People who film themselves want a camera view that no arm or stick gives. They also want the flying camera with them all day, not in a bag. We need a pocket selfie quadcopter drone. It is carried loose in a pocket beside keys, comes out ready to fly with nothing to unfold, lifts off from an open hand and is taken back by hand. Indoors it must hold its place and height by itself while the user poses. It takes pictures, keeps them on board and answers to a phone.

Hands grip it by its edges, so no moving part may be in reach there. The user must also be able to stop it by hand if its software hangs. It carries nothing but its own camera. It flies indoors and in dry, light wind. It charges from an ordinary phone charger.

| Target | Limit |
|---|---|
| Volume | 20,000 a year |
| Size ready to fly, over everything | at most 110 x 80 x 15 mm |
| Mass ready to fly | at most 95 g |
| Flight on one charge | 5 minutes, in air up to 30 °C |
| Full thrust late in a flight | at least 1.3 times its weight |
| Wind | up to 3 m/s |
| Camera | at least 10 megapixels, 75 degrees |
| Phone link | 2.4 GHz, 15 m in the open |
| Charging | USB Type-C plug (8.25 x 2.4 mm), 5 V, 1 A |
| Static discharge at the port | 8 kV contact, IEC 61000-4-2 |

# The design

**What five minutes in the air ask for**

1. **Lift.** My mass budget is about 85 g: shells 31, pack 23, boards and sensors 8, motor stators 7, rotors 11, small parts 5.5. I aim at 80.3 g, but I size on the heavier figure. Each fan then hovers at 0.085 x 9.81 / 4 = 0.21 N.

2. **Energy.** I estimate 35 W in hover, so 5 minutes take 2.9 Wh. Two lithium polymer cells in series, 7.6 V and 450 mAh, hold 3.42 Wh. That is 5.9 minutes to empty.

3. **Wind.** The fans move about 4 x 1.2 x 0.00064 m² x 16.5 m/s = 0.05 kg/s of air. At 3 m/s this makes 0.15 N of side force, a tilt of about 10° and 2% more thrust. The reserve of 1.3 is therefore mostly for control.

**Four ducts round one pack**

4. **The pack lies in the middle.** The fans stand 64 mm apart along the craft and 36.7 mm across it, with pack and board between the front and rear pairs. The alternative bunches the fans in a 71 mm square and puts the pack at one end. The 23 g pack would then sit 51 mm off centre and move the balance by 14 mm. The two near fans would need 0.37 N each in hover, and they give 0.30 N at full power.

5. **Ducts, not open propellers.** The edges are where hands go, so each fan runs inside a wall that also bounds the pack's bay. Bores of 31.4 mm round 30 mm fans leave 0.7 mm at the tips. Bores of 35.5 mm would fit the size limit, but by plan area the shells would grow from 31 to 37 g and use up more than half the mass margin.

6. **The height is a stack.** Floor 0.6, gap 1.7, board 0.8, shield can 1.6, film 0.1, pack 6, room to swell 0.5, film 0.1 and lid 0.6 add up to 12 mm. The power button's nub adds 1.6.

**A metal case that lets radio out**

7. **Shells of 6061-T6, milled and anodised.** Moulded polycarbonate is about 30 times less stiff. Equal spokes under the motors would be 3.1 times as thick, 3.4 instead of 1.1 mm, and the craft would pass 15 mm. Die casting asks for draft and thicker walls than the 0.6 to 0.7 mm here. The price is machining time on 20,000 sets.

8. **Tub and lid.** The lower shell carries everything. The lid drops inside its 0.65 mm rim on six M1.4 screws.

9. **Plastic windows in the sides.** Aluminium blocks the phone link, so a polycarbonate insert, 33 mm long between its ears and as high as the wall, sits in each long side. The antenna sits behind one of them.

**Drive**

10. **Direct drive.** A brushless outrunner of 8,000 rpm per volt fits inside each fan's hub.

| Each motor | Needed | Available |
|---|---|---|
| Torque in hover | 1.65 mN m | 1.8 rated |
| Torque at full power | 2.4 mN m | 2.4 at the 2.2 A limit |
| Motor plug current | 2.2 A | 2.5 A |
| Bridge current | 2.2 A | 5 A |

Two bronze bushes carry the 1.5 mm shaft. Three spokes hold each motor. If one narrow spoke, 1.2 x 1.1 mm, took the whole 0.30 N at the motor's axis, 15.7 mm from the bore wall, it would see about 20 MPa against a yield near 270.

11. **Fans of PA6, six blades.** Nylon fills the thin blades. Crush ribs centre the fan, three keys carry torque and three barbs hold it against its thrust. Two fans turn each way, diagonal pairs alike, so their torques cancel.

**Wires and light through a 5.3 mm neck, heat into the floor**

12. **A separate liner in each neck.** The bores are only 5.3 mm apart at the neck. I leave both duct walls open there, lay the motor leads in from above, then set in a milky polycarbonate liner that closes both ducts. It also spreads the status lights, which fire sideways from the board.

13. **Cables.** Three leads of 0.6 mm run along each motor's wide spoke. Four wires join the upright USB board to the main board. The pack and the camera have flat cables, the camera's with a fold for slack. The antenna has thin coax.

14. **Heat.** Two gap pads, 12 x 3.5 x 2 mm at 6 W/m K, lead about 3 W from the motor bridges into the floor. Pressed to the 1.7 mm gap, at 1.5 W each, the drop is 1.5 x 0.0017 / (6 x 0.000042) = 10 K. A third pad serves the video processor.

**Seeing the floor, and stopping**

15. **One line under the board** holds a flow camera for place, a sonar for height and the power switch. The switch needs 3 N. The craft weighs 0.83 N, so resting on the nub does not press it. The key puts all four bridges to sleep through a transistor, without software.

**Bought parts**

Motors, pack, 12 megapixel camera of 85°, flow camera, sonar, switch, video processor, 16 GB microSD card, antenna, cover glass, plugs and sockets, and 24 M1.4 screws.

**Making**

- Shells: milling. The spoke windows have 0.6 mm corner radii for a small cutter. The lower shell's sides are opened last, and webs hold the lid's rings until the last cut.
- Inserts, liners, sonar dish, button, fans and screw covers: injection moulding, with draft on the deep faces of liners and fans.
- Camera holder: pressed silicone.
- Shield cans: stamped and folded nickel silver.
- Main board: eight layers, 0.8 mm. The USB board is separate, so that it can stand upright.
- Pads, cushions and films: die-cut, self-adhesive.

**Assembly and service**

1. Bond the inserts, window, sonar dish and thermal pads; drop in the button.
2. Set each motor on its peg and screw it from below. Press on the fans with an anvil behind the shaft.
3. Screw down the main board. Slide in the USB board and bed it in adhesive; lower in the camera in its holder.
4. Connect the plugs and set the liners over the leads.
5. Lay in the pack and press on its plug last.
6. Close the lid, drive six screws and stick on their covers.

For service, the covers peel off, the lid lifts and the pack's plug comes off first.

**Check against the brief**

| Target | Verdict |
|---|---|
| Size | Met: 98.5 x 71.2 x 13.6 mm without the grilles, which may bring the height to the full 15 mm |
| Mass | Met by estimate as modelled: about 85 g, 5 g over my own aim. To be weighed again: the new pack may leave only 95 - 90.4 = 4.6 g for the grilles, stronger motors and higher case walls |
| 5 minutes up to 30 °C | Missed: above about 27 °C I expect the pack to reach 60 °C early, and the firmware must end the flight; in cooler air to be tested, with only 0.9 minutes in hand to an empty pack. At 30 °C the pack may warm by 30 K, not 33, so it needs cells of lower internal resistance and more capacity, chosen for the load of the grilles and stronger motors below, which shortens today's 5.9 minutes. The bay is full, so the pack can only grow upward, under a lid raised by at most 15 - 13.6 = 1.4 mm, to 23 x 7.4 / 6 = 28.4 g |
| Thrust late in flight | To be tested: (35,400 / 29,500)² = 1.44 expected without the grilles and the new pack |
| Wind, holding place and height | To be tested |
| Camera | Met: 12 megapixels, 85° |
| Pictures kept on board | Met: 16 GB card |
| Phone link | To be tested; the antenna is tuned in the case |
| Charging | Plug met: 8.25 x 2.4 mm enters the 8.6 x 2.8 mm port. 5 V, 1 A to be tested; a Type-C charger gives it only if each CC pin has a 5.1 kΩ pull-down, to be confirmed on the USB board |
| Static discharge | To be tested; both data lines are clamped at the socket |
| Moving parts at the edges | Met on the side faces, which are walled; missed for a finger curled over a corner, where the blades run 2.25 mm inside the edge. Fixed grilles over the inlets and across the outlets must keep out even a child's finger; they may add 15 - 13.6 = 1.4 mm of height. The new pack's 5.4 g alone can bring the late thrust down to 1.44 x 85 / 90.4 = 1.35 times the weight, too little to cover the grilles' drag and mass as well, so the motors must be stronger |
| Stop without software | To be tested; the key acts on the bridges through a transistor |
| Loose in a pocket beside keys | Missed: a key can enter the 31.4 mm bores and strike the blades. The grilles must keep keys out too, and one that presses the nub with 3 N must not start the fans |
| Take-off from the hand and return | To be tested with the grilles on, as the palm lies under the outlets |
| 20,000 a year | Not shown: the shells' milling time must be worked out and costed before release |

One weak spot I do not accept: until the grilles are on, the blades can be touched from above and through the outlets below.

Weak spots still open:
- Board and pack should resonate near 750 Hz, but the estimate spreads from 600 to 850 and the fans reach 595. This needs a shaker test. The new pack can lower it to 600 x √(23 / 28.4) = 540 Hz, within the fans' range, so the board needs stiffer supports.
- Peak current of 9 A equals the pack's 20C rating. The new pack and its 10 A plug must be chosen for the stronger motors' peak.
- The mould shut-offs of fans and liners, and the liner's gate, need proving.
- The video processor's pin order and the data-sheet values must be confirmed before release.

Not yet in the model that follows, and both hold up its release:

- the grilles and stronger motors, with late thrust and total mass measured with the new pack aboard;
- the cooler pack, with its higher case walls and stiffer board supports, and five minutes flown at 30 °C.

design.py (build123d, millimetres) builds the pieces and their assembly, and ends with product, the parts list, where each made piece names the folder of its shop programs. Its other words: bodies: what moves as one, the first standing still; joins: how the copies of a body hold; joints: a tree, each at 0 in the pose drawn; holds_by: the pair that keeps a setting, or hand, or load; stops: copies that meet at the end of a range; cables: drawn only; order: each copy with the way it comes from, and how far; show: about six seconds of the product at work; yearly: how many are made in a year; spec: the ratings, loads, sizes and flows of such a product; drives: what moves each axis; balances: it walks, flies, swims or balances. Part 1 of 2:

FILE: design.py
"""Sizes are in the aircraft's frame: X forward to the camera, Y to the left, Z along the thrust, Z = 0 on the underside."""
import math

from build123d import *


# Case
LENGTH, WIDTH, HEIGHT = 98.5, 71.2, 12
FAN_X = 32
CORNER_R = LENGTH / 2 - FAN_X
FAN_Y = WIDTH / 2 - CORNER_R
BORE_R, INLET_R = 15.7, 1.5
RIM_Z, SEAM_Z = 11.7, 9.6
LID_T = HEIGHT - SEAM_Z
AXIS_Z = RIM_Z / 2
EDGE_BREAK = 0.15
FLOOR, DUCT_WALL = 0.6, 0.7
DUCT_R = BORE_R + DUCT_WALL
RIM_W = 0.65  # the wall round the lid
BAY_Y, BAY_R, BAY_CORNER_Y = 31.5, 1.4, 33.6  # ends of the bay, its corner radius and its reach past the side screws
LIGHTENING_D, LIGHTENING_AT = 3.2, (46.7, 7.9)  # holes in the solid wedges at nose and tail
NOSE_X, NOSE_W = 48.35, 11.6  # pockets for the camera and the USB port
TAIL_X = LENGTH / 2 - RIM_W  # the tail's pocket runs on past the socket's rim
LINER_IN, LINER_OUT = 42.5, 23.5  # degrees of the bore that a liner fills, each way from the neck
LINER_WALL, LINER_PLAY, LINER_BRIDGE, DRAFT = 1.05, 0.1, 9, 0.6
LAP_T, LAP_ROOT, LAP_IN, LAP_OUT = 1.05, 4, 6, 3.5  # laps behind the duct walls; degrees on the liner and past each of its ends
LINER_TOP, LINER_GATE = SEAM_Z - LINER_PLAY, 3.1  # the gate is sunk beside the foam dot
DOT_D, DOT_T, DOT_GAP = 3, 0.6, 0.4  # foam dots, free and fitted, that take up the play of the key and the liners
LEAD_NOTCH = (2.6, 1.4)
LID_PLAY, LID_SKIN, LID_BREAK = 0.05, 0.6, 0.2
LID_RING_R, LID_POCKET_X, LID_POCKET_R = 16.8, 26, 1.6
LID_RIM, LID_BOSS_R = 0.7, 2.1

# Motor mounts: side of the centre in X and Y, and heading of the wide spoke
DUCTS = {"front left": (1, 1, 240), "front right": (1, -1, 120), "rear right": (-1, -1, 60), "rear left": (-1, 1, 300)}
PAD_D, PAD_BORE, SPOKE_T, SPOKE_R = 10.4, 3.8, 1.1, 0.6
SPOKE_W, LEAD_SPOKE_W, TAB_SPOKE_W = 1.2, 2.3, 3.7  # together they bear 30 N on a pad at 0.6 of yield
TAB_END, TAB_RUN_OUT = 8.4, 9.5
MOTOR_PCD = 6.7
PEG_D, PEG_X, PEG_DEPTH, PAD_LEAD_IN, PILOT_PLAY = 1.5, 3.8, 0.6, 0.2, 0.05  # a blind hole toward the wide spoke clocks the motor

# Screws, M1.4 x 0.3
SCREW_D, SCREW_PITCH, SCREW_HEAD_D, SCREW_HEAD_H = 1.4, 0.3, 2.5, 0.5
TAP_DRILL, CLEAR_D = SCREW_D - SCREW_PITCH, 1.6
BOARD_SCREW, SHORT_SCREW, LONG_SCREW = 1.8, 3, 4
THREAD_SPARE = 1.5 * SCREW_PITCH
POST_X, POST_D = 40.6, 2.6
SIDE_SCREW_X, SIDE_SCREW_Y = 16.5, 33.1
SIDE_BOSS_R = SIDE_SCREW_Y - BAY_Y
SEAT_D, SEAT_Z = 3, 10.8
COVER_T = HEIGHT - SEAT_Z - SCREW_HEAD_H
CASE_GRIP = LONG_SCREW - (SEAT_Z - SEAM_Z)
POSTS = [(POST_X, 0), (-POST_X, 0)]
SIDE_SCREWS = [(sx * SIDE_SCREW_X, sy * SIDE_SCREW_Y) for sx, sy, _ in DUCTS.values()]

# Side inserts
INSERT_L, INSERT_T, INSERT_PLAY = 33, 1.2, 0.08
EAR_ROOT, EAR_R, EAR_TIP = 8, 2.3, 23.4
LIP_W, LIP_R = 2, 1.9
VENT_D, VENT_GRID = 0.9, (3, 1.75, 9, 5)
LID_EDGE_Y = WIDTH / 2 - INSERT_T - LID_PLAY
EAR_Z = AXIS_Z - EAR_ROOT / 2
RIB_X, RIB = 7.5, (1.2, 3.6, 0.8)  # ribs that carry the antenna
BAR = (1.5, 4.7, 0.3)  # bars between the vents that take the pack's end cushion

# Sensors and key on the underside
FLOW_X, CONE_D, CONE_TOP_D, CONE_H, FLOW_D = 6.6, 13.6, 8.6, 0.9, 6.4
SONAR_X, SONAR_W, SONAR_Z = -4, 5.2, 1.1
DISH_W, DISH_R, DISH_CREST, DISH_MOUTH, DISH_H = 10.4, 1.6, 9, 8.2, 0.8
DISH_FLANGE, DISH_COLLAR, FLANGE_T = 12.2, 8.2, 1
KEY_X, KEY_W, KEY_TOP_W, KEY_ROOT_X = -12.5, 5.3, 3.2, -8.6
NUB_D, NUB_H = 3, 1.6
KEY_GUIDE = 0.5  # straight wall outside the floor, which guides the key through its stroke
KEY_FLANGE, KEY_RIM, KEY_STOP, KEY_TRAVEL = 0.7, 1, 0.6, 0.2  # the rim meets the board after 0.6; the switch's longest stroke
PLAY = 0.1

# Camera window and USB port
WINDOW_D, WINDOW_T, APERTURE_D = 8, 0.4, 6.2
PORT_W, PORT_H = 8.6, 2.8  # the outer end of the USB Type-C mouth; it guides the plug, 8.25 x 2.4
CAMERA_W, CAMERA_X, CAMERA_L, LENS_D, LENS_L = 6.5, 43, 3.2, 5.4, 2
HOLDER_W, HOLDER_RIB, HOLDER_RIB_X, SQUEEZE = 8.4, 0.8, (43.9, 47), 0.1
FLEX_W, FLEX_T = 2.4, 0.15
FOLD_X, FOLD_R = 27, 1  # a fold that gives the camera's cable 2.3 of slack

# Fans. Blade rows of the clockwise one: station, leading edge (y, z), trailing edge (y, z), edge thickness, belly
FAN_D, FAN_H, HUB_D, BLADES = 30, 7, 13, 6
FAN_Z, HUB_ROUND = 4.5, 0.5
FAN_PRESS, FAN_RIB_W = 0.2, 0.6  # crush ribs in the hub
FAN_KEY, FAN_KEY_TIP, FAN_KEY_PLAY = (0.7, 1.2, 1), 0.5, 0.15  # radial, wide and high; wide at its tip; play a side
BARB = (0.3, 1.6, 0.85)  # radial, wide and high; three catch under the bell's cap
BLADE_ROWS = [(5.2, -1.25, 6.4, 2.4, 1.15, 1, 1.4),
              (7, -1.25, 6.45, 3.3, 1, 0.9, 1.3),
              (8.8, -1.55, 6.5, 3.8, 1, 0.8, 1.15),
              (10.6, -2.2, 6.5, 3.5, 1.2, 0.75, 1.05),
              (13, -3.9, 6.45, 2.85, 1.6, 0.7, 0.95),
              (15.2, -6.1, 6.4, 2.3, 2, 0.65, 0.85)]
CAMBER = 0.7
FAN_PHASE = {"front left": 47, "front right": 52, "rear right": 0, "rear left": 42}

# Motors, from the face that stands on the pad
BELL_D, BELL_WALL, BELL_Z, BELL_TOP, SHAFT_D = 10.4, 0.4, 1.3, 1.3, 1.5
MOTOR_H = FAN_Z + FAN_H - SPOKE_T
PILOT_H, BASE_T, TAB_T = 0.5, 1.2, 0.4
STEP_D, STEP_H, TUBE_D, TUBE_H, BUSH_D, BUSH_L = 9.1, 2.2, 3.2, 8.9, 2.5, 2
STATOR_D, STATOR_Z, STATOR_H, SLOTS, POLES = 8, 3.2, 4.7, 9, 12
CLIP_D, CLIP_T, GROOVE_D = 3.1, 0.3, 1.2
BARB_Z = FAN_H - BELL_TOP - 0.05

# Electronics
BOARD_L, BOARD_W, BOARD_T, BOARD_Z = 34, 60, 0.8, 2.3
BOARD_TOP = BOARD_Z + BOARD_T
TONGUE_X, TONGUE_W = 21.8, 4.4  # tongues that carry the middle screws and hold the lights between the liners
APRON_Y, APRON_W = 33.3, 28.6  # the board's end under the battery plug
BOARD_GRIP = BOARD_SCREW - BOARD_T
BOSS_D, BOARD_SCREW_X, BOARD_SCREW_Y, MIDDLE_SCREW_X = 2.8, 12, 23, 17.5
# Six screws, four of them beside the cans that carry the pack, put the first mode of board and pack near 750 Hz. The fans reach 600 Hz
BOARD_SCREWS = [(sx * BOARD_SCREW_X, sy * BOARD_SCREW_Y) for sx, sy, _ in DUCTS.values()] + [(MIDDLE_SCREW_X, 0), (-MIDDLE_SCREW_X, 0)]
CAN, CAN_T, CAN_Y = (24, 9, 1.6), 0.2, 15.9
CAN_VENT_D, CAN_VENT_X, CAN_RELIEF = 1.2, 9.5, 0.6
SOC, SOC_Y = (8, 8, 0.9), 21.6
CARD, CARD_SOCKET, CARD_AT = (11, 15, 0.8), (12, 11.4, 1.4), (-1, -21.5)  # microSD
SWITCH, PLUNGER_D, PLUNGER_H, PLUNGER_SEAT = (2, 3, 0.4), 1.1, 0.2, 0.1
KEY_TOP = BOARD_Z - SWITCH[2] - PLUNGER_H - DOT_GAP
PLUG_PITCH, PLUG_X, MOTOR_PLUG_Y, PLUG_H, PLUG_EXIT = 1.2, 10.8, 7.6, 1.5, 2.6
POWER_AT, POWER_SOCKET, POWER_PLUG = (8.6, -30.7), (4, 2.6, 0.7), (5.6, 4, 0.4)  # beside the pack
CAMERA_PLUG_X, CAMERA_PLUG = 12, (2.6, 7.2, 1)
COAX_AT, COAX_H, COAX_EXIT, COAX_D = (-5.55, 26.5), 1.2, 3, 0.8
ANTENNA, ANTENNA_Z = (20, 0.2, 3), 1.6
USB_BOARD, USB_SHELL = (10, 8.8, 0.8), (8.94, 3.16, 5.5)  # USB Type-C receptacle
USB_DEPTH, USB_TONGUE = 6.2, (6.69, 0.7, 4.45)  # USB Type-C, from the outside of the wall
USB_BOARD_X, USB_BOARD_Z = NOSE_X - USB_SHELL[2] - USB_BOARD[2], (FLOOR + SEAM_Z) / 2
POST_BACK = USB_BOARD_X - PLAY
CHEEK_Y, CHEEK_X, CHEEK_R, SLOT_D, SLOT_Y = 4.55, 45.4, 1.2, 1.2, 4.65  # cheeks beside the socket, with two slots for its board
USB_SLOTS = [(-USB_BOARD_X - USB_BOARD[2] / 2, y) for y in (SLOT_Y, -SLOT_Y)]
USB_WIRES, USB_WIRE_Z = (-3.5, -2.2, 2.2, 3.5), 2.1
LEAD_D, TAIL_T = 0.6, 0.3

# Battery: 11 cm3 for 3.42 Wh, with 0.5 free under the lid to swell into
BATTERY, BATTERY_Y, BATTERY_R = (29.6, 60, 6), 2.2, 4  # the two cells
GUARD_W, GUARD_X = 16, -2.7  # the protection board at their end
BATTERY_END = BATTERY_Y + BATTERY[1] / 2
INSULATOR = (BATTERY[0] - 1, BATTERY[1] - 1, 0.1)
BATTERY_Z = BOARD_TOP + CAN[2] + INSULATOR[2]
BATTERY_PAD, END_CUSHION, CUSHION_Z = (12, 4.4, 1), (GUARD_W, 4.4, 2), 7.3
PLUG_PAD, THERMAL_PAD, PAD_R = (POWER_PLUG[0], 7.8, POWER_PLUG[1]), (8, 8, 1), 1
BRIDGE_PAD, BRIDGE_PAD_YS = (12, 3.5, 2), (10.5, -8.3)  # soft gap pads of 6 W/m K lead the motor bridges' heat into the floor, away from the pack

UP = (Align.CENTER, Align.CENTER, Align.MIN)
DOWN = (Align.CENTER, Align.CENTER, Align.MAX)
OUTWARD = (Align.MIN, Align.CENTER)
DUCT_CENTRES = [(sx * FAN_X, sy * FAN_Y) for sx, sy, _ in DUCTS.values()]
MOUNTS = {name: Pos(sx * FAN_X, sy * FAN_Y) * Rot(0, 0, heading) for name, (sx, sy, heading) in DUCTS.items()}
MOTOR_SCREWS = [mount * Rot(0, 0, turn) * Pos(MOTOR_PCD / 2, 0) for mount in MOUNTS.values() for turn in (60, 180, 300)]
LIGHTENING = [(sx * LIGHTENING_AT[0], sy * LIGHTENING_AT[1]) for sx, sy, _ in DUCTS.values()]
TAPPED = [(POSTS + SIDE_SCREWS, SEAM_Z, CASE_GRIP), (BOARD_SCREWS, BOARD_Z, BOARD_GRIP)]
BOSSES = BOARD_SCREWS + [POWER_AT]  # the last one is plain, and backs the board under the battery plug
HALF_TURNS = [Rot(0, 0, 0), Rot(0, 0, 180)]


def polar(r, angle):
    return r * math.cos(math.radians(angle)), r * math.sin(math.radians(angle))


def corners(sketch, x=None, y=None):
    """The corners of a sketch at that distance from the centre lines."""
    return [v for v in sketch.vertices() if (x is None or abs(abs(v.X) - x) < 0.01) and (y is None or abs(abs(v.Y) - y) < 0.01)]


# ---------------------------------------------------------------- outlines

def case_outline(inset=0):
    with BuildSketch() as s:
        RectangleRounded(LENGTH - 2 * inset, WIDTH - 2 * inset, CORNER_R - inset)
    return s.sketch


def spoke_windows():
    """The three outlets of a duct, with the wide spoke along X."""
    with BuildSketch() as s:
        Circle(BORE_R)
        Circle(PAD_D / 2, mode=Mode.SUBTRACT)
        with Locations(Rot(0, 0, 120), Rot(0, 0, 240)):
            Rectangle(CORNER_R, SPOKE_W, align=OUTWARD, mode=Mode.SUBTRACT)
        flank = [(0, TAB_SPOKE_W / 2), (TAB_END, TAB_SPOKE_W / 2), (TAB_RUN_OUT, LEAD_SPOKE_W / 2), (CORNER_R, LEAD_SPOKE_W / 2)]
        Polygon(*[(x, -y) for x, y in flank], *flank[::-1], align=None, mode=Mode.SUBTRACT)
        fillet(s.vertices(), SPOKE_R)
    return s.sketch


def liner_sector(r0, r1, play=0, ducts=("front left",), span=(-LINER_IN, LINER_OUT)):
    """A part of a duct's wall, between two radii and two angles from the neck."""
    spare = math.degrees(play / BORE_R)
    with BuildSketch() as s:
        for sx, sy, _ in (DUCTS[name] for name in ducts):
            ends = [polar(2 * r1, 270 + span[0] + spare), polar(2 * r1, 270 + span[1] - spare)]
            with BuildSketch(mode=Mode.PRIVATE) as sector:
                Circle(r1)
                Circle(r0, mode=Mode.SUBTRACT)
                Polygon((0, 0), *[(sx * x, sy * y) for x, y in ends][::sx * sy], align=None, mode=Mode.INTERSECT)
            add(Pos(sx * FAN_X, sy * FAN_Y) * sector.sketch)
    return s.sketch


def post_outline():
    """The front post, with a flat toward the nose."""
    with BuildSketch() as s:
        with Locations((POST_X, 0)):
            Circle(POST_D / 2)
            Rectangle(POST_BACK - POST_X, POST_D, align=OUTWARD)
    return s.sketch


def bay_outline():
    """The cross-shaped room between the ducts, open at both sides."""
    boss_x, gaps, post = SIDE_SCREW_X - SIDE_BOSS_R, liner_sector(BORE_R - 3, DUCT_R + 0.5, ducts=DUCTS), post_outline()
    with BuildSketch() as s:
        Rectangle(2 * (FAN_X - 5), 2 * BAY_CORNER_Y)
        Rectangle(2 * boss_x, WIDTH + 8)
        with Locations((-TAIL_X, 0)):
            Rectangle(TAIL_X + NOSE_X, NOSE_W, align=OUTWARD)
        with Locations(*DUCT_CENTRES):
            Circle(DUCT_R, mode=Mode.SUBTRACT)
        with GridLocations(2 * SIDE_SCREW_X, 2 * BAY_Y + 8, 2, 2):
            RectangleRounded(2 * SIDE_BOSS_R, 8, 0.6, mode=Mode.SUBTRACT)
        with Locations((-CHEEK_X, 0)), GridLocations(0, CHEEK_Y + NOSE_W / 2 + 1, 1, 2):
            Rectangle(CHEEK_X - POST_X, NOSE_W / 2 + 1 - CHEEK_Y, align=OUTWARD, mode=Mode.SUBTRACT)
        fillet([v for v in corners(s, y=BAY_CORNER_Y) if abs(v.X) > SIDE_SCREW_X] + corners(s, x=NOSE_X) + corners(s, x=TAIL_X), BAY_R)
        fillet(corners(s, x=CHEEK_X, y=NOSE_W / 2), CHEEK_R)
        add(gaps)
        # The wide spokes keep their height to the end
        with Locations(*MOUNTS.values()):
            Rectangle(BORE_R - 0.3, LEAD_SPOKE_W + 2 * SPOKE_R + 0.2, align=OUTWARD, mode=Mode.SUBTRACT)
        with Locations(*HALF_TURNS):
            add(post, mode=Mode.SUBTRACT)
    return s.sketch


def insert_outline(play=0, over=0):
    """A side insert seen from outside, about its own centre."""
    with BuildSketch() as s:
        Rectangle(INSERT_L - 2 * play, RIM_Z + 2 * over)
        root, (dx, dy) = (INSERT_L / 2, EAR_ROOT / 2 - play), polar(EAR_R - play, 60)
        with BuildSketch(mode=Mode.PRIVATE) as ear:
            with BuildLine():
                tip = ThreePointArc((EAR_TIP - EAR_R + dx, -dy), (EAR_TIP - play, 0), (EAR_TIP - EAR_R + dx, dy))
                upper = TangentArc(tip @ 1, root, tangent=tip % 1)
                lower = TangentArc(tip @ 0, (root[0], -root[1]), tangent=-(tip % 0))
                Polyline(upper @ 1, (0, root[1]), (0, -root[1]), lower @ 1)
            make_face()
        with Locations(*HALF_TURNS):
            add(ear.sketch)
    return s.sketch


def seat_outline():
    """An insert's seat in the side wall; below the ears, the lip's seat gives the corners."""
    outline = insert_outline(over=2)
    with BuildSketch() as s:
        add(outline)
        with Locations((0, -EAR_ROOT / 2)), GridLocations(INSERT_L, 0, 2, 1):
            Rectangle(0.8, EAR_Z + 2, align=(Align.CENTER, Align.MAX), mode=Mode.SUBTRACT)
    return s.sketch


def lip_outline(play=0):
    """The insert's lip in the underside, about the middle of the case's edge."""
    with BuildSketch() as s:
        RectangleRounded(INSERT_L - 2 * play, 2 * (LIP_W - play) + 4, LIP_R - play, align=(Align.CENTER, Align.MIN))
    return Pos(0, play - LIP_W) * s.sketch


def key_outline(width, root_x):
    with BuildSketch() as s:
        with Locations((KEY_X, 0)):
            Circle(width / 2)
            Rectangle(root_x - KEY_X, width, align=OUTWARD)
    return s.sketch


def sensor_opening():
    with BuildSketch() as s:
        with Locations((SONAR_X, 0)):
            RectangleRounded(DISH_W + 2 * PLAY, DISH_W + 2 * PLAY, DISH_R + PLAY)
        add(key_outline(KEY_W + 2 * PLAY, SONAR_X))
    return s.sketch


def lid_outline():
    with BuildSketch() as s:
        add(case_outline(RIM_W + LID_PLAY))
        with GridLocations(0, 2 * LID_EDGE_Y + 20, 1, 2):
            RectangleRounded(INSERT_L + 15, 20, 8, mode=Mode.SUBTRACT)
    return s.sketch


def lid_pockets():
    side_y, near_x, far_x = LID_EDGE_Y - LID_RIM, POST_X + LID_BOSS_R, LENGTH / 2 - RIM_W - LID_PLAY - LID_RIM
    boss_x, boss_y = SIDE_SCREW_X - LID_BOSS_R, SIDE_SCREW_Y - LID_BOSS_R
    with BuildSketch() as s:
        Rectangle(2 * LID_POCKET_X, 2 * boss_y)
        Rectangle(2 * boss_x, 2 * side_y)
        with GridLocations(near_x + far_x, 0, 2, 1):
            Rectangle(far_x - near_x, 2 * FAN_Y)
        with Locations(*DUCT_CENTRES):
            Circle(LID_RING_R, mode=Mode.SUBTRACT)
        ends = [v for x in (LID_POCKET_X, near_x, far_x) for v in corners(s, x=x)]
        fillet([v for v in corners(s, y=boss_y) if abs(v.X) > SIDE_SCREW_X] + corners(s, y=side_y) + ends, LID_POCKET_R)
        fillet(corners(s, x=boss_x, y=boss_y), 1)
    return s.sketch


def screw_notch(width, length):
    """A side screw's seat, open toward +Y."""
    with BuildSketch() as s:
        Circle(width / 2)
        Rectangle(width, length, align=(Align.CENTER, Align.MIN))
    return s.sketch


def board_outline():
    with BuildSketch() as s:
        RectangleRounded(BOARD_L, BOARD_W, 1.5)
        RectangleRounded(2 * TONGUE_X, TONGUE_W, 0.8)
        RectangleRounded(APRON_W, APRON_Y, 1.5, align=(Align.CENTER, Align.MAX))
        with Locations(*DUCT_CENTRES):
            Circle(DUCT_R + 0.5, mode=Mode.SUBTRACT)
        fillet(corners(s, x=BOARD_L / 2, y=TONGUE_W / 2) + corners(s, x=APRON_W / 2, y=BOARD_W / 2), 1)
    return s.sketch


# ---------------------------------------------------------------- made pieces

def make_lower_shell():
    windows, bay = spoke_windows(), bay_outline()
    outline, rebate, recess, lip, opening = case_outline(), case_outline(RIM_W), seat_outline(), lip_outline(), sensor_opening()
    with BuildPart() as p:
        with BuildSketch():
            add(outline)
            with Locations(*MOUNTS.values()):
                add(windows, mode=Mode.SUBTRACT)
        extrude(amount=RIM_Z)
        chamfer(p.edges().group_by(Axis.Z)[0], EDGE_BREAK)
        # Ducts down to the spokes, the lid's rebate and the bay
        with Locations(*[mount * Pos(0, 0, SPOKE_T) for mount in MOUNTS.values()]):
            Cylinder(BORE_R, HEIGHT, align=UP, mode=Mode.SUBTRACT)
        with BuildSketch(Plane.XY.offset(SEAM_Z)):
            add(rebate)
        extrude(amount=LID_T, mode=Mode.SUBTRACT)
        with BuildSketch(Plane.XY.offset(FLOOR)):
            add(bay)
        extrude(amount=HEIGHT, mode=Mode.SUBTRACT)
        with Locations(*[(x, y, FLOOR) for x, y in LIGHTENING]):
            Cylinder(LIGHTENING_D / 2, HEIGHT, align=UP, mode=Mode.SUBTRACT)
        with Locations(*[(x, y, FLOOR) for x, y in USB_SLOTS]):
            Cylinder(SLOT_D / 2, HEIGHT, align=UP, mode=Mode.SUBTRACT)
        with Locations(*BOSSES):
            Cylinder(BOSS_D / 2, BOARD_Z, align=UP)
        # Cone round the flow camera, and the opening for the sonar dish and the key
        with Locations((FLOW_X, 0, 0)):
            Cone(CONE_TOP_D / 2, CONE_D / 2, CONE_H, align=DOWN)
            Cylinder(FLOW_D / 2 + PLAY, 4, mode=Mode.SUBTRACT)
        extrude(opening, amount=2, both=True, mode=Mode.SUBTRACT)
        # Seats of the side inserts
        for turn in HALF_TURNS:
            extrude(turn * Plane.XZ.offset(-WIDTH / 2).location * Pos(0, AXIS_Z) * recess, amount=INSERT_T, mode=Mode.SUBTRACT)
            extrude(turn * Pos(0, WIDTH / 2) * lip, amount=EAR_Z, mode=Mode.SUBTRACT)
        # Camera window in the nose, USB port in the tail
        with Locations(Plane.YZ.offset(LENGTH / 2) * Pos(0, AXIS_Z)):
            CounterBoreHole(APERTURE_D / 2, WINDOW_D / 2 + PLAY / 2, WINDOW_T, depth=2)
        with BuildSketch(Plane.YZ.offset(-LENGTH / 2)):
            with Locations((0, AXIS_Z)):
                SlotOverall(PORT_W, PORT_H)
        extrude(amount=2, mode=Mode.SUBTRACT)
        # Motor pads
        with Locations(*DUCT_CENTRES):
            Cylinder(PAD_BORE / 2, 4, mode=Mode.SUBTRACT)
        with Locations(*[mount * Pos(0, 0, SPOKE_T) for mount in MOUNTS.values()]):
            Cone(PAD_BORE / 2, PAD_BORE / 2 + PAD_LEAD_IN, PAD_LEAD_IN, align=DOWN, mode=Mode.SUBTRACT)
            with Locations((PEG_X, 0)):
                Cylinder(PEG_D / 2, PEG_DEPTH, align=DOWN, mode=Mode.SUBTRACT)
        with Locations(*MOTOR_SCREWS):
            Hole(CLEAR_D / 2, depth=2)
        # Tapped holes for the lid and the board
        for places, z, grip in TAPPED:
            with Locations(*[(x, y, z) for x, y in places]):
                Cylinder(SCREW_D / 2, grip + THREAD_SPARE, align=DOWN, mode=Mode.SUBTRACT)
                Cylinder(TAP_DRILL / 2, grip + 2 * THREAD_SPARE, align=DOWN, mode=Mode.SUBTRACT)
    return p.part


def make_upper_shell():
    outline, pockets, notch = lid_outline(), lid_pockets(), screw_notch(SEAT_D, 4)
    with BuildPart() as inlet:
        with BuildSketch(Plane.XZ):
            with BuildLine():
                flare = CenterArc((BORE_R + INLET_R, HEIGHT - INLET_R), INLET_R, 90, 90)
                Polyline(flare @ 1, (BORE_R, SEAM_Z), (0, SEAM_Z), (0, HEIGHT), flare @ 0)
            make_face()
        revolve(axis=Axis.Z)
    with BuildPart() as p:
        with BuildSketch(Plane.XY.offset(SEAM_Z)):
            add(outline)
        extrude(amount=LID_T)
        chamfer(p.edges().group_by(Axis.Z)[-1], LID_BREAK)
        with Locations(*MOUNTS.values()):
            add(inlet.part, mode=Mode.SUBTRACT)
        with BuildSketch(Plane.XY.offset(SEAM_Z)):
            add(pockets)
        extrude(amount=LID_T - LID_SKIN, mode=Mode.SUBTRACT)
        with BuildSketch(Plane.XY.offset(SEAT_Z)):
            with Locations(*POSTS):
                Circle(SEAT_D / 2)
            with Locations(*[Pos(x, y) * Rot(0, 0, 180 * (y < 0)) for x, y in SIDE_SCREWS]):
                add(notch)
        extrude(amount=LID_T, mode=Mode.SUBTRACT)
        with Locations(*[(x, y, SEAT_Z) for x, y in POSTS + SIDE_SCREWS]):
            Hole(CLEAR_D / 2, depth=LID_T)
    return p.part


def make_side_insert():
    """Outer face on Z = 0, inside toward -Z; the lip lies along -Y."""
    outline, lip, shelf = insert_outline(INSERT_PLAY), lip_outline(INSERT_PLAY), INSERT_T + RIB[1] - AXIS_Z
    with BuildPart() as p:
        extrude(outline, amount=-INSERT_T)
        # Below the ears, the plate's corners follow the lip
        with BuildSketch(Plane.XZ.offset(AXIS_Z)):
            Rectangle(INSERT_L, 2 * LIP_W)
            add(lip, mode=Mode.SUBTRACT)
        extrude(amount=-EAR_Z - INSERT_PLAY, mode=Mode.SUBTRACT)
        with BuildSketch(Plane.XZ.offset(AXIS_Z)):
            add(lip)
            Rectangle(2 * INSERT_L, 10, align=(Align.CENTER, Align.MIN), mode=Mode.SUBTRACT)
        extrude(amount=-INSERT_T)
        with Locations((0, shelf, -INSERT_T)):
            with GridLocations(2 * RIB_X, 0, 2, 1):
                Box(*RIB, align=(Align.CENTER, Align.MAX, Align.MAX))
            with GridLocations(VENT_GRID[0], 0, VENT_GRID[2] - 1, 1):
                Box(*BAR, align=(Align.CENTER, Align.MIN, Align.MAX))
        with GridLocations(*VENT_GRID):
            Hole(VENT_D / 2, depth=2 * INSERT_T)
    return p.part


def make_duct_liner():
    """Closes both ducts at their neck, roofs the wire way and spreads the status lights."""
    wall, height = liner_sector(BORE_R, DUCT_R + 1, LINER_PLAY), LINER_TOP - FLOOR
    lean, lap_r = height * math.tan(math.radians(DRAFT)), DUCT_R + LINER_PLAY
    twist = math.degrees(lean / lap_r)
    laps = [[Pos(0, 0, FLOOR + k * height) * liner_sector(lap_r + k * lean, lap_r + LAP_T + k * lean, span=(start + k * turn, end + k * turn)) for k in (0, 1)]
            for start, end, turn in ((-LINER_IN - LAP_IN, LAP_ROOT - LINER_IN, twist), (LINER_OUT - LAP_ROOT, LINER_OUT + LAP_OUT, -twist))]
    with BuildPart() as p:
        extrude(Pos(0, 0, FLOOR) * wall, amount=height, taper=DRAFT)
        with Locations((FAN_X, FAN_Y, FLOOR)):
            Cone(BORE_R + LINER_WALL, BORE_R + LINER_WALL + lean, height, align=UP, mode=Mode.INTERSECT)
        # Laps behind the duct wall keep both ends of a wing out of the duct
        for sections in laps:
            loft(sections, ruled=True)
        with Locations(MOUNTS["front left"] * Pos(BORE_R, 0, FLOOR)):
            Box(6, *LEAD_NOTCH, align=UP, mode=Mode.SUBTRACT)
        mirror(about=Plane.XZ)
        with BuildSketch(Plane.XY.offset(LINER_TOP)):
            with Locations((FAN_X, 0)):
                Rectangle(LINER_BRIDGE, FAN_Y)
            with Locations(*DUCT_CENTRES):
                Circle(BORE_R + LINER_WALL / 2, mode=Mode.SUBTRACT)
        extrude(amount=-1.1)
        with Locations((FAN_X, 0, SEAM_Z - DOT_GAP)):
            Cone(DOT_D / 2 + PLAY, DOT_D / 2 + 2 * PLAY, DOT_GAP, align=UP, mode=Mode.SUBTRACT)
            with Locations((LINER_GATE, 0)):
                Cone(0.9, 0.9 + PLAY, DOT_GAP, align=UP, mode=Mode.SUBTRACT)
    return p.part


def blade_section(row):
    """A cambered section with blunt edges."""
    x, y0, z0, y1, z1, edge, belly = row
    zm = (z0 + z1) / 2 + CAMBER
    with BuildSketch(Plane.YZ.offset(x)) as s:
        with BuildLine():
            back, face = (Bezier((y0, z0 + k * edge / 2), ((y0 + y1) / 2, zm + k * (belly - edge / 2) * 1.5), (y1, z1 + k * edge / 2)) for k in (1, -1))
            Line(back @ 0, face @ 0)
            Line(back @ 1, face @ 1)
        make_face()
    return s.sketch


def fan_key(play=0):
    """A wedge-shaped key on the bell's rim, hanging from Z = 0."""
    radial, wide, high = FAN_KEY
    with BuildPart() as p:
        with BuildSketch(Plane.YZ.offset(BELL_D / 2)):
            flank = [(FAN_KEY_TIP / 2 + play, -high), (wide / 2 + play, 0)]
            Polygon(*flank, *[(-y, z) for y, z in flank[::-1]], align=None)
        extrude(amount=radial + play, both=True)
    return p.part


def make_fan_cw():
    """Turns clockwise, seen from above."""
    sections, lean, key = [blade_section(row) for row in BLADE_ROWS], FAN_H * math.tan(math.radians(DRAFT)), fan_key()
    crest, root = BELL_D / 2 - BARB[0], BELL_D / 2 + 0.2
    with BuildPart() as barb:
        with BuildSketch(Plane.XZ):
            Polygon((crest, BARB_Z), (crest, BARB_Z - 0.15), (root - 0.15, BARB_Z - BARB[2]), (root, BARB_Z - BARB[2]), (root, BARB_Z), align=None)
        extrude(amount=BARB[1] / 2, both=True)
    with BuildPart() as blade:
        loft(sections)
        Cylinder(FAN_D / 2, FAN_H, align=UP, mode=Mode.INTERSECT)
    with BuildPart() as p:
        Cone(HUB_D / 2 + lean / 2, HUB_D / 2 - lean / 2, FAN_H, align=UP, rotation=(0, 0, 37))
        fillet(p.edges().group_by(Axis.Z)[0], HUB_ROUND)
        with PolarLocations(0, BLADES):
            add(blade.part)
        Cone(BELL_D / 2 + 0.02 + lean, BELL_D / 2 + 0.02, FAN_H, align=UP, mode=Mode.SUBTRACT)
        chamfer(p.edges().filter_by(GeomType.CIRCLE).group_by(Axis.Z)[0].sort_by(SortBy.RADIUS)[0], 0.3)
        with Locations((0, 0, HUB_ROUND)), PolarLocations((BELL_D - FAN_PRESS) / 2, BLADES, 30):
            Box(0.5, FAN_RIB_W, FAN_H - HUB_ROUND, align=(Align.MIN, Align.CENTER, Align.MIN))
        # Keys that steer into the bell's notches, bottom there and carry the torque
        with Locations((0, 0, FAN_H)), PolarLocations(0, 3, 60):
            add(key)
        # Barbs that snap into the bell's windows and take the thrust, each under a slot for the mould's steel
        with PolarLocations(0, 3):
            add(barb.part)
            with Locations((root - 0.05, 0, BARB_Z)):
                Box(1, BARB[1], FAN_H, align=(Align.MAX, Align.CENTER, Align.MIN), mode=Mode.SUBTRACT)
    return p.part


def make_fan_ccw():
    clockwise = make_fan_cw()
    with BuildPart() as p:
        add(clockwise)
        mirror(about=Plane.XZ, mode=Mode.REPLACE)
    return p.part


def make_sonar_dish():
    throat = SONAR_W + 4 * PLAY
    with BuildPart() as p:
        with BuildSketch():
            RectangleRounded(DISH_W, DISH_W, DISH_R)
        with BuildSketch(Plane.XY.offset(-DISH_H)):
            RectangleRounded(DISH_CREST, DISH_CREST, DISH_R - 0.6)
        loft(ruled=True)
        for width, radius, z0, z1 in ((DISH_W, DISH_R, 0, FLOOR), (DISH_FLANGE, DISH_R, FLOOR, FLOOR + FLANGE_T), (DISH_COLLAR, 1, FLOOR, BOARD_Z - 2 * PLAY)):
            with BuildSketch(Plane.XY.offset(z0)):
                RectangleRounded(width, width, radius)
            extrude(amount=z1 - z0)
        # Horn
        with BuildSketch(Plane.XY.offset(-DISH_H)):
            RectangleRounded(DISH_MOUTH, DISH_MOUTH, 0.7)
        with BuildSketch(Plane.XY.offset(SONAR_Z)) as seat:
            RectangleRounded(throat, throat, 0.5)
        loft(ruled=True, mode=Mode.SUBTRACT)
        extrude(seat.sketch, amount=BOARD_Z, mode=Mode.SUBTRACT)
        # Notch for the key, and room for its flange
        with Locations((KEY_ROOT_X + PLAY - SONAR_X, 0, 0)):
            Box(3, KEY_W + 2 * PLAY, 8, align=(Align.MAX, Align.CENTER, Align.CENTER), mode=Mode.SUBTRACT)
        with Locations((-DISH_W / 2, 0, FLOOR)):
            Box(3, DISH_FLANGE, 2, align=(Align.MAX, Align.CENTER, Align.MIN), mode=Mode.SUBTRACT)
    return p.part


def make_power_button():
    foot, crown = key_outline(KEY_W, KEY_ROOT_X), key_outline(KEY_TOP_W, KEY_ROOT_X)
    flange, well = key_outline(KEY_W + 2 * KEY_FLANGE, SONAR_X - DISH_W / 2 - 2 * PLAY), key_outline(KEY_W + 2 * (KEY_FLANGE - KEY_RIM), SONAR_X)
    with BuildPart() as p:
        loft([Pos(0, 0, -KEY_GUIDE) * foot, Pos(0, 0, -DISH_H) * crown], ruled=True)
        extrude(Pos(0, 0, -KEY_GUIDE) * foot, amount=KEY_GUIDE + KEY_TOP)
        # Flange, with a rim round the switch that stops on the board
        extrude(Pos(0, 0, FLOOR) * flange, amount=BOARD_Z - KEY_STOP - FLOOR)
        extrude(Pos(0, 0, KEY_TOP) * well, amount=BOARD_Z, mode=Mode.SUBTRACT)
        with Locations((KEY_X, 0, -DISH_H)):
            Cylinder(NUB_D / 2, NUB_H - DISH_H, align=DOWN)
        fillet(p.edges().group_by(Axis.Z)[0], 0.4)
        with Locations((KEY_X, 0, -NUB_H)):
            Cone(0.7, 0.4, 0.25, align=UP, mode=Mode.SUBTRACT)
    return p.part


def make_camera_holder():
    """Along Z, from the post forward; the camera floats on the ribs."""
    start = POST_BACK
    rib_from, rib_to = (x - start for x in HOLDER_RIB_X)
    low, high = FLOOR - SQUEEZE - AXIS_Z, HEIGHT - LID_SKIN + SQUEEZE - AXIS_Z
    with BuildPart() as p:
        with BuildSketch():
            RectangleRounded(HOLDER_W, 2 * (SEAM_Z - AXIS_Z), 0.6)
        extrude(amount=NOSE_X - start)
        with BuildSketch(Plane.XY.offset(rib_from)):
            with Locations((0, (low + high) / 2)), GridLocations(2.2, 0, 3, 1):
                Rectangle(HOLDER_RIB, high - low)
            with GridLocations(0, 4, 1, 2):
                Rectangle(NOSE_W + 2 * SQUEEZE, HOLDER_RIB)
        extrude(amount=rib_to - rib_from)
        Box(CAMERA_W - 2 * SQUEEZE, CAMERA_W - 2 * SQUEEZE, CAMERA_X + CAMERA_L - start, align=UP, mode=Mode.SUBTRACT)
        Cylinder(LENS_D / 2, NOSE_X - start, align=UP, mode=Mode.SUBTRACT)
    return p.part


def make_screw_cover():
    with BuildPart() as p:
        Cylinder((SEAT_D - PLAY) / 2, COVER_T, align=UP)
        chamfer(p.edges().group_by(Axis.Z)[-1], EDGE_BREAK)
    return p.part


def make_notch_cover():
    outline = screw_notch(SEAT_D - PLAY, LID_EDGE_Y - SIDE_SCREW_Y)
    with BuildPart() as p:
        with BuildSketch():
            add(outline)
            with Locations((0, LID_EDGE_Y - SIDE_SCREW_Y)):
                Rectangle(SEAT_D, SEAT_D, align=(Align.CENTER, Align.MIN), mode=Mode.SUBTRACT)
        extrude(amount=COVER_T)
        chamfer(p.edges().group_by(Axis.Z)[-1], EDGE_BREAK)
    return p.part


def make_main_board():
    outline = board_outline()
    with BuildPart() as p:
        extrude(outline, amount=BOARD_T)
        with Locations(*BOARD_SCREWS):
            Hole(CLEAR_D / 2)
    return p.part


def make_usb_board():
    with BuildPart() as p:
        with BuildSketch():
            RectangleRounded(*USB_BOARD[:2], 0.6)
        extrude(amount=USB_BOARD[2])
    return p.part


def make_shield_can():
    """A lid with four folded skirts, open toward -Z."""
    length, width, height = CAN
    with BuildPart() as p:
        for plane, span, run in ((Plane.XZ, length, width), (Plane.YZ, width, length)):
            with BuildSketch(plane) as s:
                Rectangle(span, height, align=(Align.CENTER, Align.MIN))
                fillet(s.vertices().group_by(Axis.Y)[-1], 2 * CAN_T)
                with BuildSketch(mode=Mode.PRIVATE) as room:
                    Rectangle(span - 2 * CAN_T, height - CAN_T, align=(Align.CENTER, Align.MIN))
                    fillet(room.vertices().group_by(Axis.Y)[-1], CAN_T)
                add(room.sketch, mode=Mode.SUBTRACT)
            extrude(amount=run / 2 - CAN_RELIEF, both=True)
        with GridLocations(2 * CAN_VENT_X, 0, 2, 1):
            Hole(CAN_VENT_D / 2, depth=2 * height)
    return p.part


def pad(length, width, thickness, radius=PAD_R):
    with BuildPart() as p:
        with BuildSketch():
            RectangleRounded(length, width, radius)
        extrude(amount=thickness)
    return p.part


def make_battery_pad():
    return pad(*BATTERY_PAD)


def make_end_cushion():
    return pad(*END_CUSHION)


def make_plug_pad():
    """Stands on its edge between the lid and the battery plug."""
    return pad(*PLUG_PAD)


def make_foam_dot():
    with BuildPart() as p:
        Cylinder(DOT_D / 2, DOT_T, align=UP)
    return p.part


def make_insulator():
    return pad(*INSULATOR, BATTERY_R)


def make_thermal_pad():
    return pad(*THERMAL_PAD)


def make_bridge_thermal_pad():
    return pad(*BRIDGE_PAD)


# ---------------------------------------------------------------- bought pieces

def make_motor_base():
    with BuildPart() as p:
        Cylinder((PAD_BORE - PILOT_PLAY) / 2, PILOT_H, align=DOWN)
        with Locations((PEG_X, 0)):
            Cylinder((PEG_D - PILOT_PLAY) / 2, PILOT_H, align=DOWN)
        chamfer(p.edges().group_by(Axis.Z)[0], PAD_LEAD_IN)
        for d, h in ((PAD_D, BASE_T), (STEP_D, STEP_H), (TUBE_D, TUBE_H)):
            Cylinder(d / 2, h, align=UP)
        Hole(BUSH_D / 2)
        with PolarLocations(MOTOR_PCD / 2, 3, 60):
            Cylinder(SCREW_D / 2, STEP_H, align=UP, mode=Mode.SUBTRACT)
    return p.part


def make_motor_terminal():
    with BuildPart() as p:
        with BuildSketch():
            Rectangle(TAB_END - 0.2, TAB_SPOKE_W - 0.4, align=OUTWARD)
            Circle(PAD_D / 2, mode=Mode.SUBTRACT)
        extrude(amount=TAB_T)
    return p.part


def make_motor_stator():
    with BuildPart() as p:
        with BuildSketch(Plane.XY.offset(STATOR_Z)):
            Circle(STATOR_D / 2)
            Circle(STATOR_D / 2 - 0.35, mode=Mode.SUBTRACT)
            with PolarLocations(STATOR_D / 2, SLOTS, 180 / SLOTS):
                Rectangle(1.2, 0.6, mode=Mode.SUBTRACT)
            with PolarLocations(0, SLOTS):
                Rectangle(STATOR_D / 2 - 0.2, 0.6, align=OUTWARD)
            Circle(TUBE_D / 2 + 0.45)
            Circle(TUBE_D / 2, mode=Mode.SUBTRACT)
        extrude(amount=STATOR_H)
    return p.part


def make_motor_winding():
    with BuildPart() as coil:
        with BuildSketch(Plane.YZ.offset(TUBE_D / 2 + 0.5)):
            with Locations((0, STATOR_Z + STATOR_H / 2)):
                RectangleRounded(1.4, STATOR_H + 1.2, 0.6)
                Rectangle(0.6, STATOR_H, mode=Mode.SUBTRACT)
        extrude(amount=1.4)
    with BuildPart() as p:
        with Locations((0, 0, STATOR_Z - 0.75)):
            Cylinder(TUBE_D / 2 + 0.9, 0.4, align=UP)
            Hole(TUBE_D / 2)
        with PolarLocations(0, SLOTS):
            add(coil.part)
    return p.part


def make_motor_bush():
    with BuildPart() as p:
        Cylinder(BUSH_D / 2, BUSH_L, align=UP)
        Hole(SHAFT_D / 2 + 0.02)
    return p.part


def make_motor_bell():
    """The rotor's can with its shaft."""
    clip_z, notch = -PILOT_H - 0.05, fan_key(FAN_KEY_PLAY)
    with BuildPart() as p:
        with Locations((0, 0, BELL_Z)):
            Cylinder(BELL_D / 2, MOTOR_H - BELL_Z, align=UP)
            chamfer(p.edges().group_by(Axis.Z)[-1], 0.3)
            Cylinder(BELL_D / 2 - BELL_WALL, MOTOR_H - BELL_Z - BELL_TOP, align=UP, mode=Mode.SUBTRACT)
        with Locations((0, 0, MOTOR_H)):
            with PolarLocations(2.7, 3):
                Hole(1.05, depth=BELL_TOP)
            with PolarLocations(0, 3, 60):
                add(notch, mode=Mode.SUBTRACT)
            with Locations((0, 0, -BELL_TOP)), PolarLocations(BELL_D / 2, 3):
                Box(2, BARB[1] + 4 * FAN_KEY_PLAY, BARB[2] + 2 * PLAY, align=DOWN, mode=Mode.SUBTRACT)
            Cylinder(BUSH_D / 2, MOTOR_H - TUBE_H - 0.05, align=DOWN)
        with Locations((0, 0, MOTOR_H + 0.15)):
            Cylinder(SHAFT_D / 2, MOTOR_H + SPOKE_T + 0.1, align=DOWN)
        with Locations((0, 0, clip_z)):
            Cylinder(SHAFT_D, CLIP_T, align=DOWN, mode=Mode.SUBTRACT)
            Cylinder(GROOVE_D / 2, CLIP_T, align=DOWN)
    return p.part


def make_motor_magnets():
    with BuildPart() as p:
        with BuildSketch(Plane.XY.offset(STATOR_Z)):
            Circle(BELL_D / 2 - BELL_WALL)
            Circle(STATOR_D / 2 + 0.15, mode=Mode.SUBTRACT)
            with PolarLocations(STATOR_D / 2, POLES):
                Rectangle(1.3, 0.35, mode=Mode.SUBTRACT)
        extrude(amount=STATOR_H)
    return p.part


def make_motor_clip():
    with BuildPart() as p:
        with BuildSketch(Plane.XY.offset(-PILOT_H - 0.05)):
            Circle(CLIP_D / 2)
            Circle(GROOVE_D / 2, mode=Mode.SUBTRACT)
            Rectangle(CLIP_D, 1, align=OUTWARD, mode=Mode.SUBTRACT)
            with PolarLocations(0.7, 2, 120, 240):
                Circle(0.35, mode=Mode.SUBTRACT)
        extrude(amount=-CLIP_T)
    return p.part


def cross_recess(z, span):
    with BuildPart() as p:
        with Locations((0, 0, z)):
            Box(span, 0.35, 0.6, align=DOWN)
            Box(0.35, span, 0.6, align=DOWN)
            Cone(0.25, span / 2, 0.6, align=DOWN, mode=Mode.INTERSECT)
    return p.part


def make_wafer_screw(length):
    recess = cross_recess(SCREW_HEAD_H, 1.6)
    with BuildPart() as p:
        Cylinder(SCREW_HEAD_D / 2, SCREW_HEAD_H, align=UP)
        fillet(p.edges().group_by(Axis.Z)[-1], 0.15)
        Cylinder(SCREW_D / 2, length, align=DOWN)
        add(recess, mode=Mode.SUBTRACT)
    return p.part


def make_sonar():
    with BuildPart() as p:
        with BuildSketch():
            RectangleRounded(SONAR_W, SONAR_W, 0.5)
        extrude(amount=BOARD_Z - SONAR_Z)
        chamfer(p.edges().group_by(Axis.Z)[0], 0.2)
        with BuildSketch():
            with PolarLocations(1.85, 4), GridLocations(0, 1.7, 1, 2):
                SlotOverall(1.1, 0.4, rotation=90)
        extrude(amount=0.6, mode=Mode.SUBTRACT)
    return p.part


def make_flow_camera():
    face = 0.1 - CONE_H
    with BuildPart() as p:
        with Locations((0, 0, BOARD_Z)):
            Box(7, 7, 1.4, align=DOWN)
            Cylinder(FLOW_D / 2, BOARD_Z - face, align=DOWN)
        chamfer(p.edges().group_by(Axis.Z)[0], 0.2)
        with Locations((0, 0, face)):
            Cylinder(2.4, 0.2, align=UP, mode=Mode.SUBTRACT)
            with PolarLocations(2.4, 8):
                Box(0.7, 0.7, 0.2, align=UP, mode=Mode.SUBTRACT)
            Cone(1.1, 0.4, 0.6, align=UP, mode=Mode.SUBTRACT)
    return p.part


def make_switch_case():
    with BuildPart() as p:
        Box(*SWITCH, align=UP)
        Cylinder(PLUNGER_D / 2 + 0.05, PLUNGER_SEAT + KEY_TRAVEL, align=UP, mode=Mode.SUBTRACT)
    return p.part


def make_switch_plunger():
    with BuildPart() as p:
        Cylinder(PLUNGER_D / 2, PLUNGER_H + PLUNGER_SEAT, align=UP)
    return p.part


def make_camera():
    """Along Z from its back."""
    with BuildPart() as p:
        Box(CAMERA_W, CAMERA_W, CAMERA_L, align=UP)
        Cylinder(LENS_D / 2, CAMERA_L + LENS_L, align=UP)
        with Locations((0, 0, CAMERA_L + LENS_L)):
            Cone(0.9, 2, 0.5, align=DOWN, mode=Mode.SUBTRACT)
    return p.part

def make_camera_flex():
    """The camera's flat cable with its plug. It has a fold in the neck, and forks round the post."""
    edge = [(CAMERA_PLUG_X, 3.2), (CAMERA_PLUG_X + 3, FLEX_W / 2), (POST_X - 3.5, FLEX_W / 2), (POST_X + 0.8, 3), (CAMERA_X, 3)]
    fork = [(POST_X - 0.6, POST_D / 2 + 0.3), (CAMERA_X, POST_D / 2 + 0.3)]
    with BuildPart() as p:
        with BuildSketch():
            with Locations((CAMERA_PLUG_X, 0)):
                RectangleRounded(CAMERA_PLUG[0] + 0.6, CAMERA_PLUG[1], 0.4)
            Polygon(*[(x, -y) for x, y in edge], *edge[::-1], align=None)
            Polygon((POST_X - 2.6, 0), *[(x, -y) for x, y in fork], *fork[::-1], align=None, mode=Mode.SUBTRACT)
            with Locations((FOLD_X, 0)):
                Rectangle(4 * FOLD_R, 2 * FLEX_W, mode=Mode.SUBTRACT)
        extrude(amount=FLEX_T)
        with BuildSketch(Plane.XZ):
            for x, half in ((FOLD_X - 2 * FOLD_R, (Align.MIN, Align.MAX)), (FOLD_X, (Align.CENTER, Align.MIN)), (FOLD_X + 2 * FOLD_R, (Align.MAX, Align.MAX))):
                with BuildSketch(mode=Mode.PRIVATE) as bend:
                    Circle(FOLD_R + FLEX_T / 2)
                    Circle(FOLD_R - FLEX_T / 2, mode=Mode.SUBTRACT)
                    Rectangle(4 * FOLD_R, 4 * FOLD_R, align=half, mode=Mode.INTERSECT)
                add(Pos(x, FOLD_R + FLEX_T / 2) * bend.sketch)
        extrude(amount=FLEX_W / 2, both=True)
        with Locations((CAMERA_PLUG_X, 0, 0)):
            Box(CAMERA_PLUG[0] - 1.2, CAMERA_PLUG[1] - 1.6, 0.6, align=DOWN)
    return p.part


def make_camera_socket():
    with BuildPart() as p:
        Box(*CAMERA_PLUG, align=UP)
        with Locations((0, 0, CAMERA_PLUG[2])):
            Box(CAMERA_PLUG[0] - 1.22, CAMERA_PLUG[1] - 1.62, 0.7, align=DOWN, mode=Mode.SUBTRACT)
    return p.part


def make_window():
    with BuildPart() as p:
        Cylinder(WINDOW_D / 2, WINDOW_T, align=UP)
    return p.part


def plug_outline(poles, grow=0):
    """A flat wire plug with its keying ears; the wires leave along +X."""
    with BuildSketch() as s:
        with Locations((-1.3 - grow, 0)):
            Rectangle(PLUG_EXIT + 1.3 + grow, poles * PLUG_PITCH + 2 * grow, align=OUTWARD)
        with Locations((0.6, 0)):
            Rectangle(1 + 2 * grow, poles * PLUG_PITCH + 0.8 + 2 * grow)
    return s.sketch


def make_wire_socket(poles):
    seat = plug_outline(poles, -0.01)
    with BuildPart() as p:
        with Locations((0.25, 0, 0)):
            Box(4.5, poles * PLUG_PITCH + 1.8, PLUG_H - 0.1, align=UP)
        extrude(Pos(0, 0, 0.3) * seat, amount=PLUG_H, mode=Mode.SUBTRACT)
    return p.part


def make_wire_plug(poles):
    outline = plug_outline(poles)
    with BuildPart() as p:
        extrude(Pos(0, 0, 0.3) * outline, amount=PLUG_H - 0.3)
    return p.part


def make_battery_socket():
    with BuildPart() as p:
        Box(*POWER_SOCKET, align=UP)
        with Locations((0, 0, POWER_SOCKET[2])):
            Box(POWER_SOCKET[0] - 1.02, POWER_SOCKET[1] - 1.02, 0.55, align=DOWN, mode=Mode.SUBTRACT)
    return p.part


def make_battery_plug():
    """The stiffened end of the pack's flat cable, with the plug under it."""
    with BuildPart() as p:
        with BuildSketch(Plane.XY.offset(POWER_SOCKET[2])):
            RectangleRounded(*POWER_PLUG[:2], 0.5)
        extrude(amount=POWER_PLUG[2])
        with Locations((0, 0, POWER_SOCKET[2])):
            Box(POWER_SOCKET[0] - 1, POWER_SOCKET[1] - 1, 0.5, align=DOWN)
    return p.part


def make_coax_socket():
    """MHF4: 2 x 2, 0.6 high, 1.2 with its plug."""
    with BuildPart() as p:
        Box(2, 2, 0.2, align=UP)
        Cylinder(0.75, COAX_H / 2, align=UP)
    return p.part


def make_coax_plug():
    with BuildPart() as p:
        with Locations((0, 0, COAX_H)):
            Cylinder(1, COAX_H - 0.2, align=DOWN)
            Box(COAX_EXIT, 1.2, COAX_D + 0.1, align=(Align.MIN, Align.CENTER, Align.MAX))
        Cylinder(0.74, COAX_H / 2, align=UP, mode=Mode.SUBTRACT)
    return p.part


def make_usb_socket():
    """USB Type-C receptacle, mouth 8.34 x 2.56. Its rim stands clear of the wall, whose port makes up the standard depth."""
    width, height, length = USB_SHELL
    floor = length + LENGTH / 2 - NOSE_X - USB_DEPTH
    with BuildPart() as p:
        with BuildSketch():
            RectangleRounded(width, height, 1.5)
        extrude(amount=length)
        with BuildSketch(Plane.XY.offset(floor)):
            RectangleRounded(8.34, 2.56, 1.2)
        extrude(amount=length, mode=Mode.SUBTRACT)
        Box(*USB_TONGUE[:2], floor + USB_TONGUE[2], align=UP)
    return p.part


def make_card_socket():
    """The card goes in from +Y."""
    with BuildPart() as p:
        Box(*CARD_SOCKET, align=UP)
        with Locations((0, 9.7 - CARD[1] / 2, 0.4)):
            Box(CARD[0] - 0.02, CARD[1], CARD[2] - 0.02, align=UP, mode=Mode.SUBTRACT)
    return p.part


def make_card():
    with BuildPart() as p:
        with Locations((0, 9.7 - CARD[1] / 2, 0.39)):
            Box(*CARD, align=UP)
        fillet(p.edges().filter_by(Axis.Z), 0.8)
    return p.part


def make_block(size):
    with BuildPart() as p:
        Box(*size, align=UP)
    return p.part


def make_battery():
    with BuildPart() as p:
        with BuildSketch():
            with Locations((0, BATTERY_Y)):
                RectangleRounded(*BATTERY[:2], BATTERY_R)
        extrude(amount=BATTERY[2])
        fillet(p.edges().filter_by(Axis.Z, reverse=True), 0.5)
        with Locations((GUARD_X, 0, 0)):
            Box(GUARD_W, BATTERY_END, BATTERY[2], align=(Align.CENTER, Align.MAX, Align.MIN))
    return p.part


# ---------------------------------------------------------------- assembly

POSE = Plane((0, 0, WIDTH / 2), x_dir=(-1, 0, 0), z_dir=(0, 1, 0)).location
MOTORS = [POSE * mount * Pos(0, 0, SPOKE_T) for mount in MOUNTS.values()]
ROTORS = [POSE * Pos(sx * FAN_X, sy * FAN_Y, SPOKE_T) * Rot(0, 0, FAN_PHASE[name]) for name, (sx, sy, _) in DUCTS.items()]
FANS = [rotor * Pos(0, 0, FAN_Z - SPOKE_T) for rotor in ROTORS]
LEFT_SIDE = Plane((0, WIDTH / 2, AXIS_Z), x_dir=(-1, 0, 0), z_dir=(0, 1, 0)).location
NOSE = Plane.YZ.location * Pos(0, AXIS_Z)
TAIL = Plane((-USB_BOARD_X, 0, USB_BOARD_Z), x_dir=(0, -1, 0), z_dir=(-1, 0, 0)).location
ON_BOARD, UNDER_BOARD = POSE * Pos(0, 0, BOARD_TOP), POSE * Pos(0, 0, BOARD_Z)
MOTOR_PLUGS = [Pos(sx * PLUG_X, sy * MOTOR_PLUG_Y) * Rot(0, 0, 180 * (sx < 0)) for sx, sy, _ in DUCTS.values()]
USB_PLUG = Pos(-PLUG_X, 0) * Rot(0, 0, 180)
UPRIGHT = Rot(-90, 0, 0)
SIDE_PADS = [Pos(sx * BATTERY[0] / 2, sy * FAN_Y, CUSHION_Z) * Rot(0, 0, -90 * sx) * UPRIGHT for sx, sy, _ in DUCTS.values()]
END_CUSHIONS = [Pos(x, 0, CUSHION_Z) * turn * Pos(0, BATTERY_END) * UPRIGHT for x, turn in zip((0, GUARD_X), HALF_TURNS)]
DOTS = [(FAN_X, 0, SEAM_Z - DOT_GAP), (-FAN_X, 0, SEAM_Z - DOT_GAP), (KEY_X, 0, KEY_TOP),
        *[(CAMERA_PLUG_X, side * CAMERA_PLUG[1] / 4, BOARD_TOP + CAMERA_PLUG[2] + FLEX_T) for side in (1, -1)]]
CARD_PLACE = UNDER_BOARD * Pos(*CARD_AT) * Rot(0, 0, 90) * Rot(180, 0, 0)

if __name__ == "__main__":
    insert, liner, fan_cw, fan_ccw = make_side_insert(), make_duct_liner(), make_fan_cw(), make_fan_ccw()
    base, terminal, stator, winding, bush = make_motor_base(), make_motor_terminal(), make_motor_stator(), make_motor_winding(), make_motor_bush()
    bell, magnets, clip = make_motor_bell(), make_motor_magnets(), make_motor_clip()
    long_screw, short_screw, board_screw = make_wafer_screw(LONG_SCREW), make_wafer_screw(SHORT_SCREW), make_wafer_screw(BOARD_SCREW)
    screw_cover, notch_cover, can, battery_pad = make_screw_cover(), make_notch_cover(), make_shield_can(), make_battery_pad()
    motor_socket, motor_plug, dot = make_wire_socket(3), make_wire_plug(3), make_foam_dot()
    cushion, insulator, bridge_pad = make_end_cushion(), make_insulator(), make_bridge_thermal_pad()
    assembly = Compound(children=[
        POSE * make_lower_shell(),  # Lower shell-1
        POSE * make_upper_shell(),  # Upper shell-1
        *[POSE * turn * LEFT_SIDE * insert for turn in HALF_TURNS],  # Side insert
        *[POSE * turn * liner for turn in HALF_TURNS],  # Duct liner
        POSE * Pos(SONAR_X, 0) * make_sonar_dish(),  # Sonar dish-1
        POSE * make_power_button(),  # Power button-1
        *[place * fan_cw for place in FANS[0::2]],  # Clockwise fan
        *[place * fan_ccw for place in FANS[1::2]],  # Anticlockwise fan
        *[place * base for place in MOTORS],  # Motor base
        *[place * terminal for place in MOTORS],  # Motor terminal
        *[place * stator for place in MOTORS],  # Motor stator
        *[place * winding for place in MOTORS],  # Motor winding
        *[place * Pos(0, 0, z) * bush for z in (-PILOT_H, TUBE_H - BUSH_L) for place in MOTORS],  # Motor bush
        *[place * bell for place in ROTORS],  # Motor bell
        *[place * magnets for place in ROTORS],  # Motor magnets
        *[place * clip for place in ROTORS],  # Motor clip
        *[POSE * place * Rot(180, 0, 0) * short_screw for place in MOTOR_SCREWS],  # Motor screw
        *[POSE * Pos(x, y, SEAT_Z) * long_screw for x, y in POSTS + SIDE_SCREWS],  # Case screw
        *[POSE * Pos(x, y, HEIGHT - COVER_T) * screw_cover for x, y in POSTS],  # Screw cover
        *[POSE * Pos(x, y, HEIGHT - COVER_T) * Rot(0, 0, 180 * (y < 0)) * notch_cover for x, y in SIDE_SCREWS],  # Notch cover
        UNDER_BOARD * make_main_board(),  # Main board-1
        *[ON_BOARD * Pos(x, y) * board_screw for x, y in BOARD_SCREWS],  # Board screw
        *[ON_BOARD * Pos(0, y) * can for y in (CAN_Y, -CAN_Y)],  # Shield can
        POSE * Pos(SONAR_X, 0, SONAR_Z) * make_sonar(),  # Sonar-1
        POSE * Pos(FLOW_X, 0) * make_flow_camera(),  # Flow camera-1
        UNDER_BOARD * Pos(KEY_X, 0, -SWITCH[2]) * make_switch_case(),  # Power switch-1
        UNDER_BOARD * Pos(KEY_X, 0, -SWITCH[2] - PLUNGER_H) * make_switch_plunger(),  # Switch plunger-1
        UNDER_BOARD * Pos(0, SOC_Y, -SOC[2]) * make_block(SOC),  # Video processor-1
        POSE * Pos(0, SOC_Y, FLOOR) * make_thermal_pad(),  # Thermal pad-1
        *[POSE * Pos(0, y, FLOOR) * bridge_pad for y in BRIDGE_PAD_YS],  # Bridge thermal pad
        CARD_PLACE * make_card_socket(),  # Card socket-1
        CARD_PLACE * make_card(),  # Memory card-1
        *[ON_BOARD * place * motor_socket for place in MOTOR_PLUGS],  # Motor socket
        *[ON_BOARD * place * motor_plug for place in MOTOR_PLUGS],  # Motor plug
        ON_BOARD * USB_PLUG * make_wire_socket(4),  # USB lead socket-1
        ON_BOARD * USB_PLUG * make_wire_plug(4),  # USB lead plug-1
        ON_BOARD * Pos(*POWER_AT) * make_battery_socket(),  # Battery socket-1
        ON_BOARD * Pos(*POWER_AT) * make_battery_plug(),  # Battery plug-1
        ON_BOARD * Pos(*COAX_AT) * make_coax_socket(),  # Antenna socket-1
        ON_BOARD * Pos(*COAX_AT) * Rot(0, 0, 90) * make_coax_plug(),  # Antenna plug-1
        POSE * Pos(0, WIDTH / 2 - INSERT_T - RIB[2] - ANTENNA[1] / 2, ANTENNA_Z) * make_block(ANTENNA),  # Antenna-1
        ON_BOARD * Pos(CAMERA_PLUG_X, 0) * make_camera_socket(),  # Camera socket-1
        ON_BOARD * Pos(0, 0, CAMERA_PLUG[2]) * make_camera_flex(),  # Camera flex-1
